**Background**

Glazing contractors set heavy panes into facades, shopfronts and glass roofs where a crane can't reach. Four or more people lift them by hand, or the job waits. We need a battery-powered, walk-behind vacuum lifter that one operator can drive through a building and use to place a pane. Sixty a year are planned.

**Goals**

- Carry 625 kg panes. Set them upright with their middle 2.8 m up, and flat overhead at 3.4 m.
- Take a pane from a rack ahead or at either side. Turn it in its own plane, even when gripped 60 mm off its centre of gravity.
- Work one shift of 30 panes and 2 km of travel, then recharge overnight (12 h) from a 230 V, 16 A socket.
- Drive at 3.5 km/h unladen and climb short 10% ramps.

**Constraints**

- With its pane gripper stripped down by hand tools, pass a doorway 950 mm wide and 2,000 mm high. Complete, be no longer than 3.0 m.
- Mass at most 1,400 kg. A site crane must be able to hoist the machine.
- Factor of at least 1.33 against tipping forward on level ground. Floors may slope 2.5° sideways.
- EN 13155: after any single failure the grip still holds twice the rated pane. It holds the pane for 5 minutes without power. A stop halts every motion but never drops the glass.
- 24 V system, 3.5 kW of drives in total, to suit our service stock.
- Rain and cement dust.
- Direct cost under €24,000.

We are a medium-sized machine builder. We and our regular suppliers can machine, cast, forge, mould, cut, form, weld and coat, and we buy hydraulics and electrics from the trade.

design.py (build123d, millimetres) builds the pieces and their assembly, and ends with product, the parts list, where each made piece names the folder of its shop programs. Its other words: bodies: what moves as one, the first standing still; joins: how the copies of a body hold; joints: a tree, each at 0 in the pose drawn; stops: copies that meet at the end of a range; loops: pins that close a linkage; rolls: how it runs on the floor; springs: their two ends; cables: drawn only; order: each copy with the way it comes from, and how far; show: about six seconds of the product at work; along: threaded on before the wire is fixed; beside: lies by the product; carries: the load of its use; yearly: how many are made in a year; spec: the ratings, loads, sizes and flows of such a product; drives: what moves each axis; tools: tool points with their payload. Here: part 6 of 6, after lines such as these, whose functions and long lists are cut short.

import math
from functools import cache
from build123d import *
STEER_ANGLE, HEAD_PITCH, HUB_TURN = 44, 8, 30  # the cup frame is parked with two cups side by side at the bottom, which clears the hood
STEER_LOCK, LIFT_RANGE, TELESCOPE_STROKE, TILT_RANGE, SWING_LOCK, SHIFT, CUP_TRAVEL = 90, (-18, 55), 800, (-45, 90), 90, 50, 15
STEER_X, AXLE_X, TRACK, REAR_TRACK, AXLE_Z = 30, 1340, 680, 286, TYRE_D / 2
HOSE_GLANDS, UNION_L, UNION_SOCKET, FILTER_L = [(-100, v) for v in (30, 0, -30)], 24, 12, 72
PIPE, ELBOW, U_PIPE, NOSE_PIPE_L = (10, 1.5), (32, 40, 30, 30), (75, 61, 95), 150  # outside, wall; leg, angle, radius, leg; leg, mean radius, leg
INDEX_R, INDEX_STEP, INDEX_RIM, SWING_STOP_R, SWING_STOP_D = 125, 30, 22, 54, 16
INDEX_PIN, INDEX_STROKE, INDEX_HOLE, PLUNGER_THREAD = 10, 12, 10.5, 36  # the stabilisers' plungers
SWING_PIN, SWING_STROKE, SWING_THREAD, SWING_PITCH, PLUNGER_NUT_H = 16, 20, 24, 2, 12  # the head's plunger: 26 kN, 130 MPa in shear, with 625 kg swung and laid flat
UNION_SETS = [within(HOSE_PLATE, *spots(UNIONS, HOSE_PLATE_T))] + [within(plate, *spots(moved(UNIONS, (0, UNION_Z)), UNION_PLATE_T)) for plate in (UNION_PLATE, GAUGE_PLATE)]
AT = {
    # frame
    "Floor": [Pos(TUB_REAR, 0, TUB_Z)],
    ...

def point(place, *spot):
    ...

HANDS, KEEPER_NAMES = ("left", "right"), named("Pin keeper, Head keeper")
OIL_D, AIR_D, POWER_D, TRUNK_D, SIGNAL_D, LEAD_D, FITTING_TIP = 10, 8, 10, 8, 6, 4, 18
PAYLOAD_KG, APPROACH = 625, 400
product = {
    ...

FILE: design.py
    "show": [
        {"move": {"steering": -STEER_ANGLE, "tilt": -HEAD_PITCH, **{f"{hand} lock": INDEX_STROKE for hand in HANDS}}, "seconds": 0.6},
        {"move": {"swing lock": SWING_STROKE, **{f"{hand} stabiliser": 90 for hand in HANDS}}, "seconds": 0.5},
        {"move": {"swing": 2 * INDEX_STEP, **{f"{hand} lock": 0 for hand in HANDS}}, "seconds": 0.6},
        {"move": {"swing": 0}, "seconds": 0.5},
        {"move": {"swing lock": 0}, "seconds": 0.1},
        {"move": {"roll": APPROACH, **{f"rear {hand} wheel": round(math.degrees(APPROACH / AXLE_Z)) for hand in HANDS}}, "seconds": 0.8},
        {"move": {"lift": 45, "tilt": 45 - HEAD_PITCH, "telescope": 625}, "seconds": 1.3},
        {"move": {"rotation": 90 - HUB_TURN, "side shift": SHIFT}, "seconds": 0.8},
        {"move": {"lift": 55, "tilt": -35 - HEAD_PITCH, "side shift": 0}, "seconds": 1.1},
    ],
    "spec": {
        "grams": 1100000, "volts": 24, "watts": 3500,
        "work": [{"drive": joint, "by": "fluid", "out": joint, "travel": travel, "newtons": load, "rated": rated}
                 for joint, travel, load, rated in (("lift", LIFT_RANGE[1] - LIFT_RANGE[0], 17e6, 23.9e6), ("tilt", TILT_RANGE[1] - TILT_RANGE[0], 4.6e6, 6.2e6), ("telescope", TELESCOPE_STROKE, 14000, 29400))],
        "flows": [
            {"of": "hydraulic oil", "bar": 180, "in": point(UNION_SETS[2][1], 0, 0, 2 - UNION_L), "out": point(AT["Nose pipe"][1], 0, 0, NOSE_PIPE_L - 2), "bore": 6},
            {"of": "air", "bar": 0.8, "in": point(AT["Manifold fitting"][1], 0, 0, FITTING_TIP - 2), "out": point(AT["Manifold fitting"][0], 0, 0, FITTING_TIP - 2), "bore": 5},
        ],
    },
}
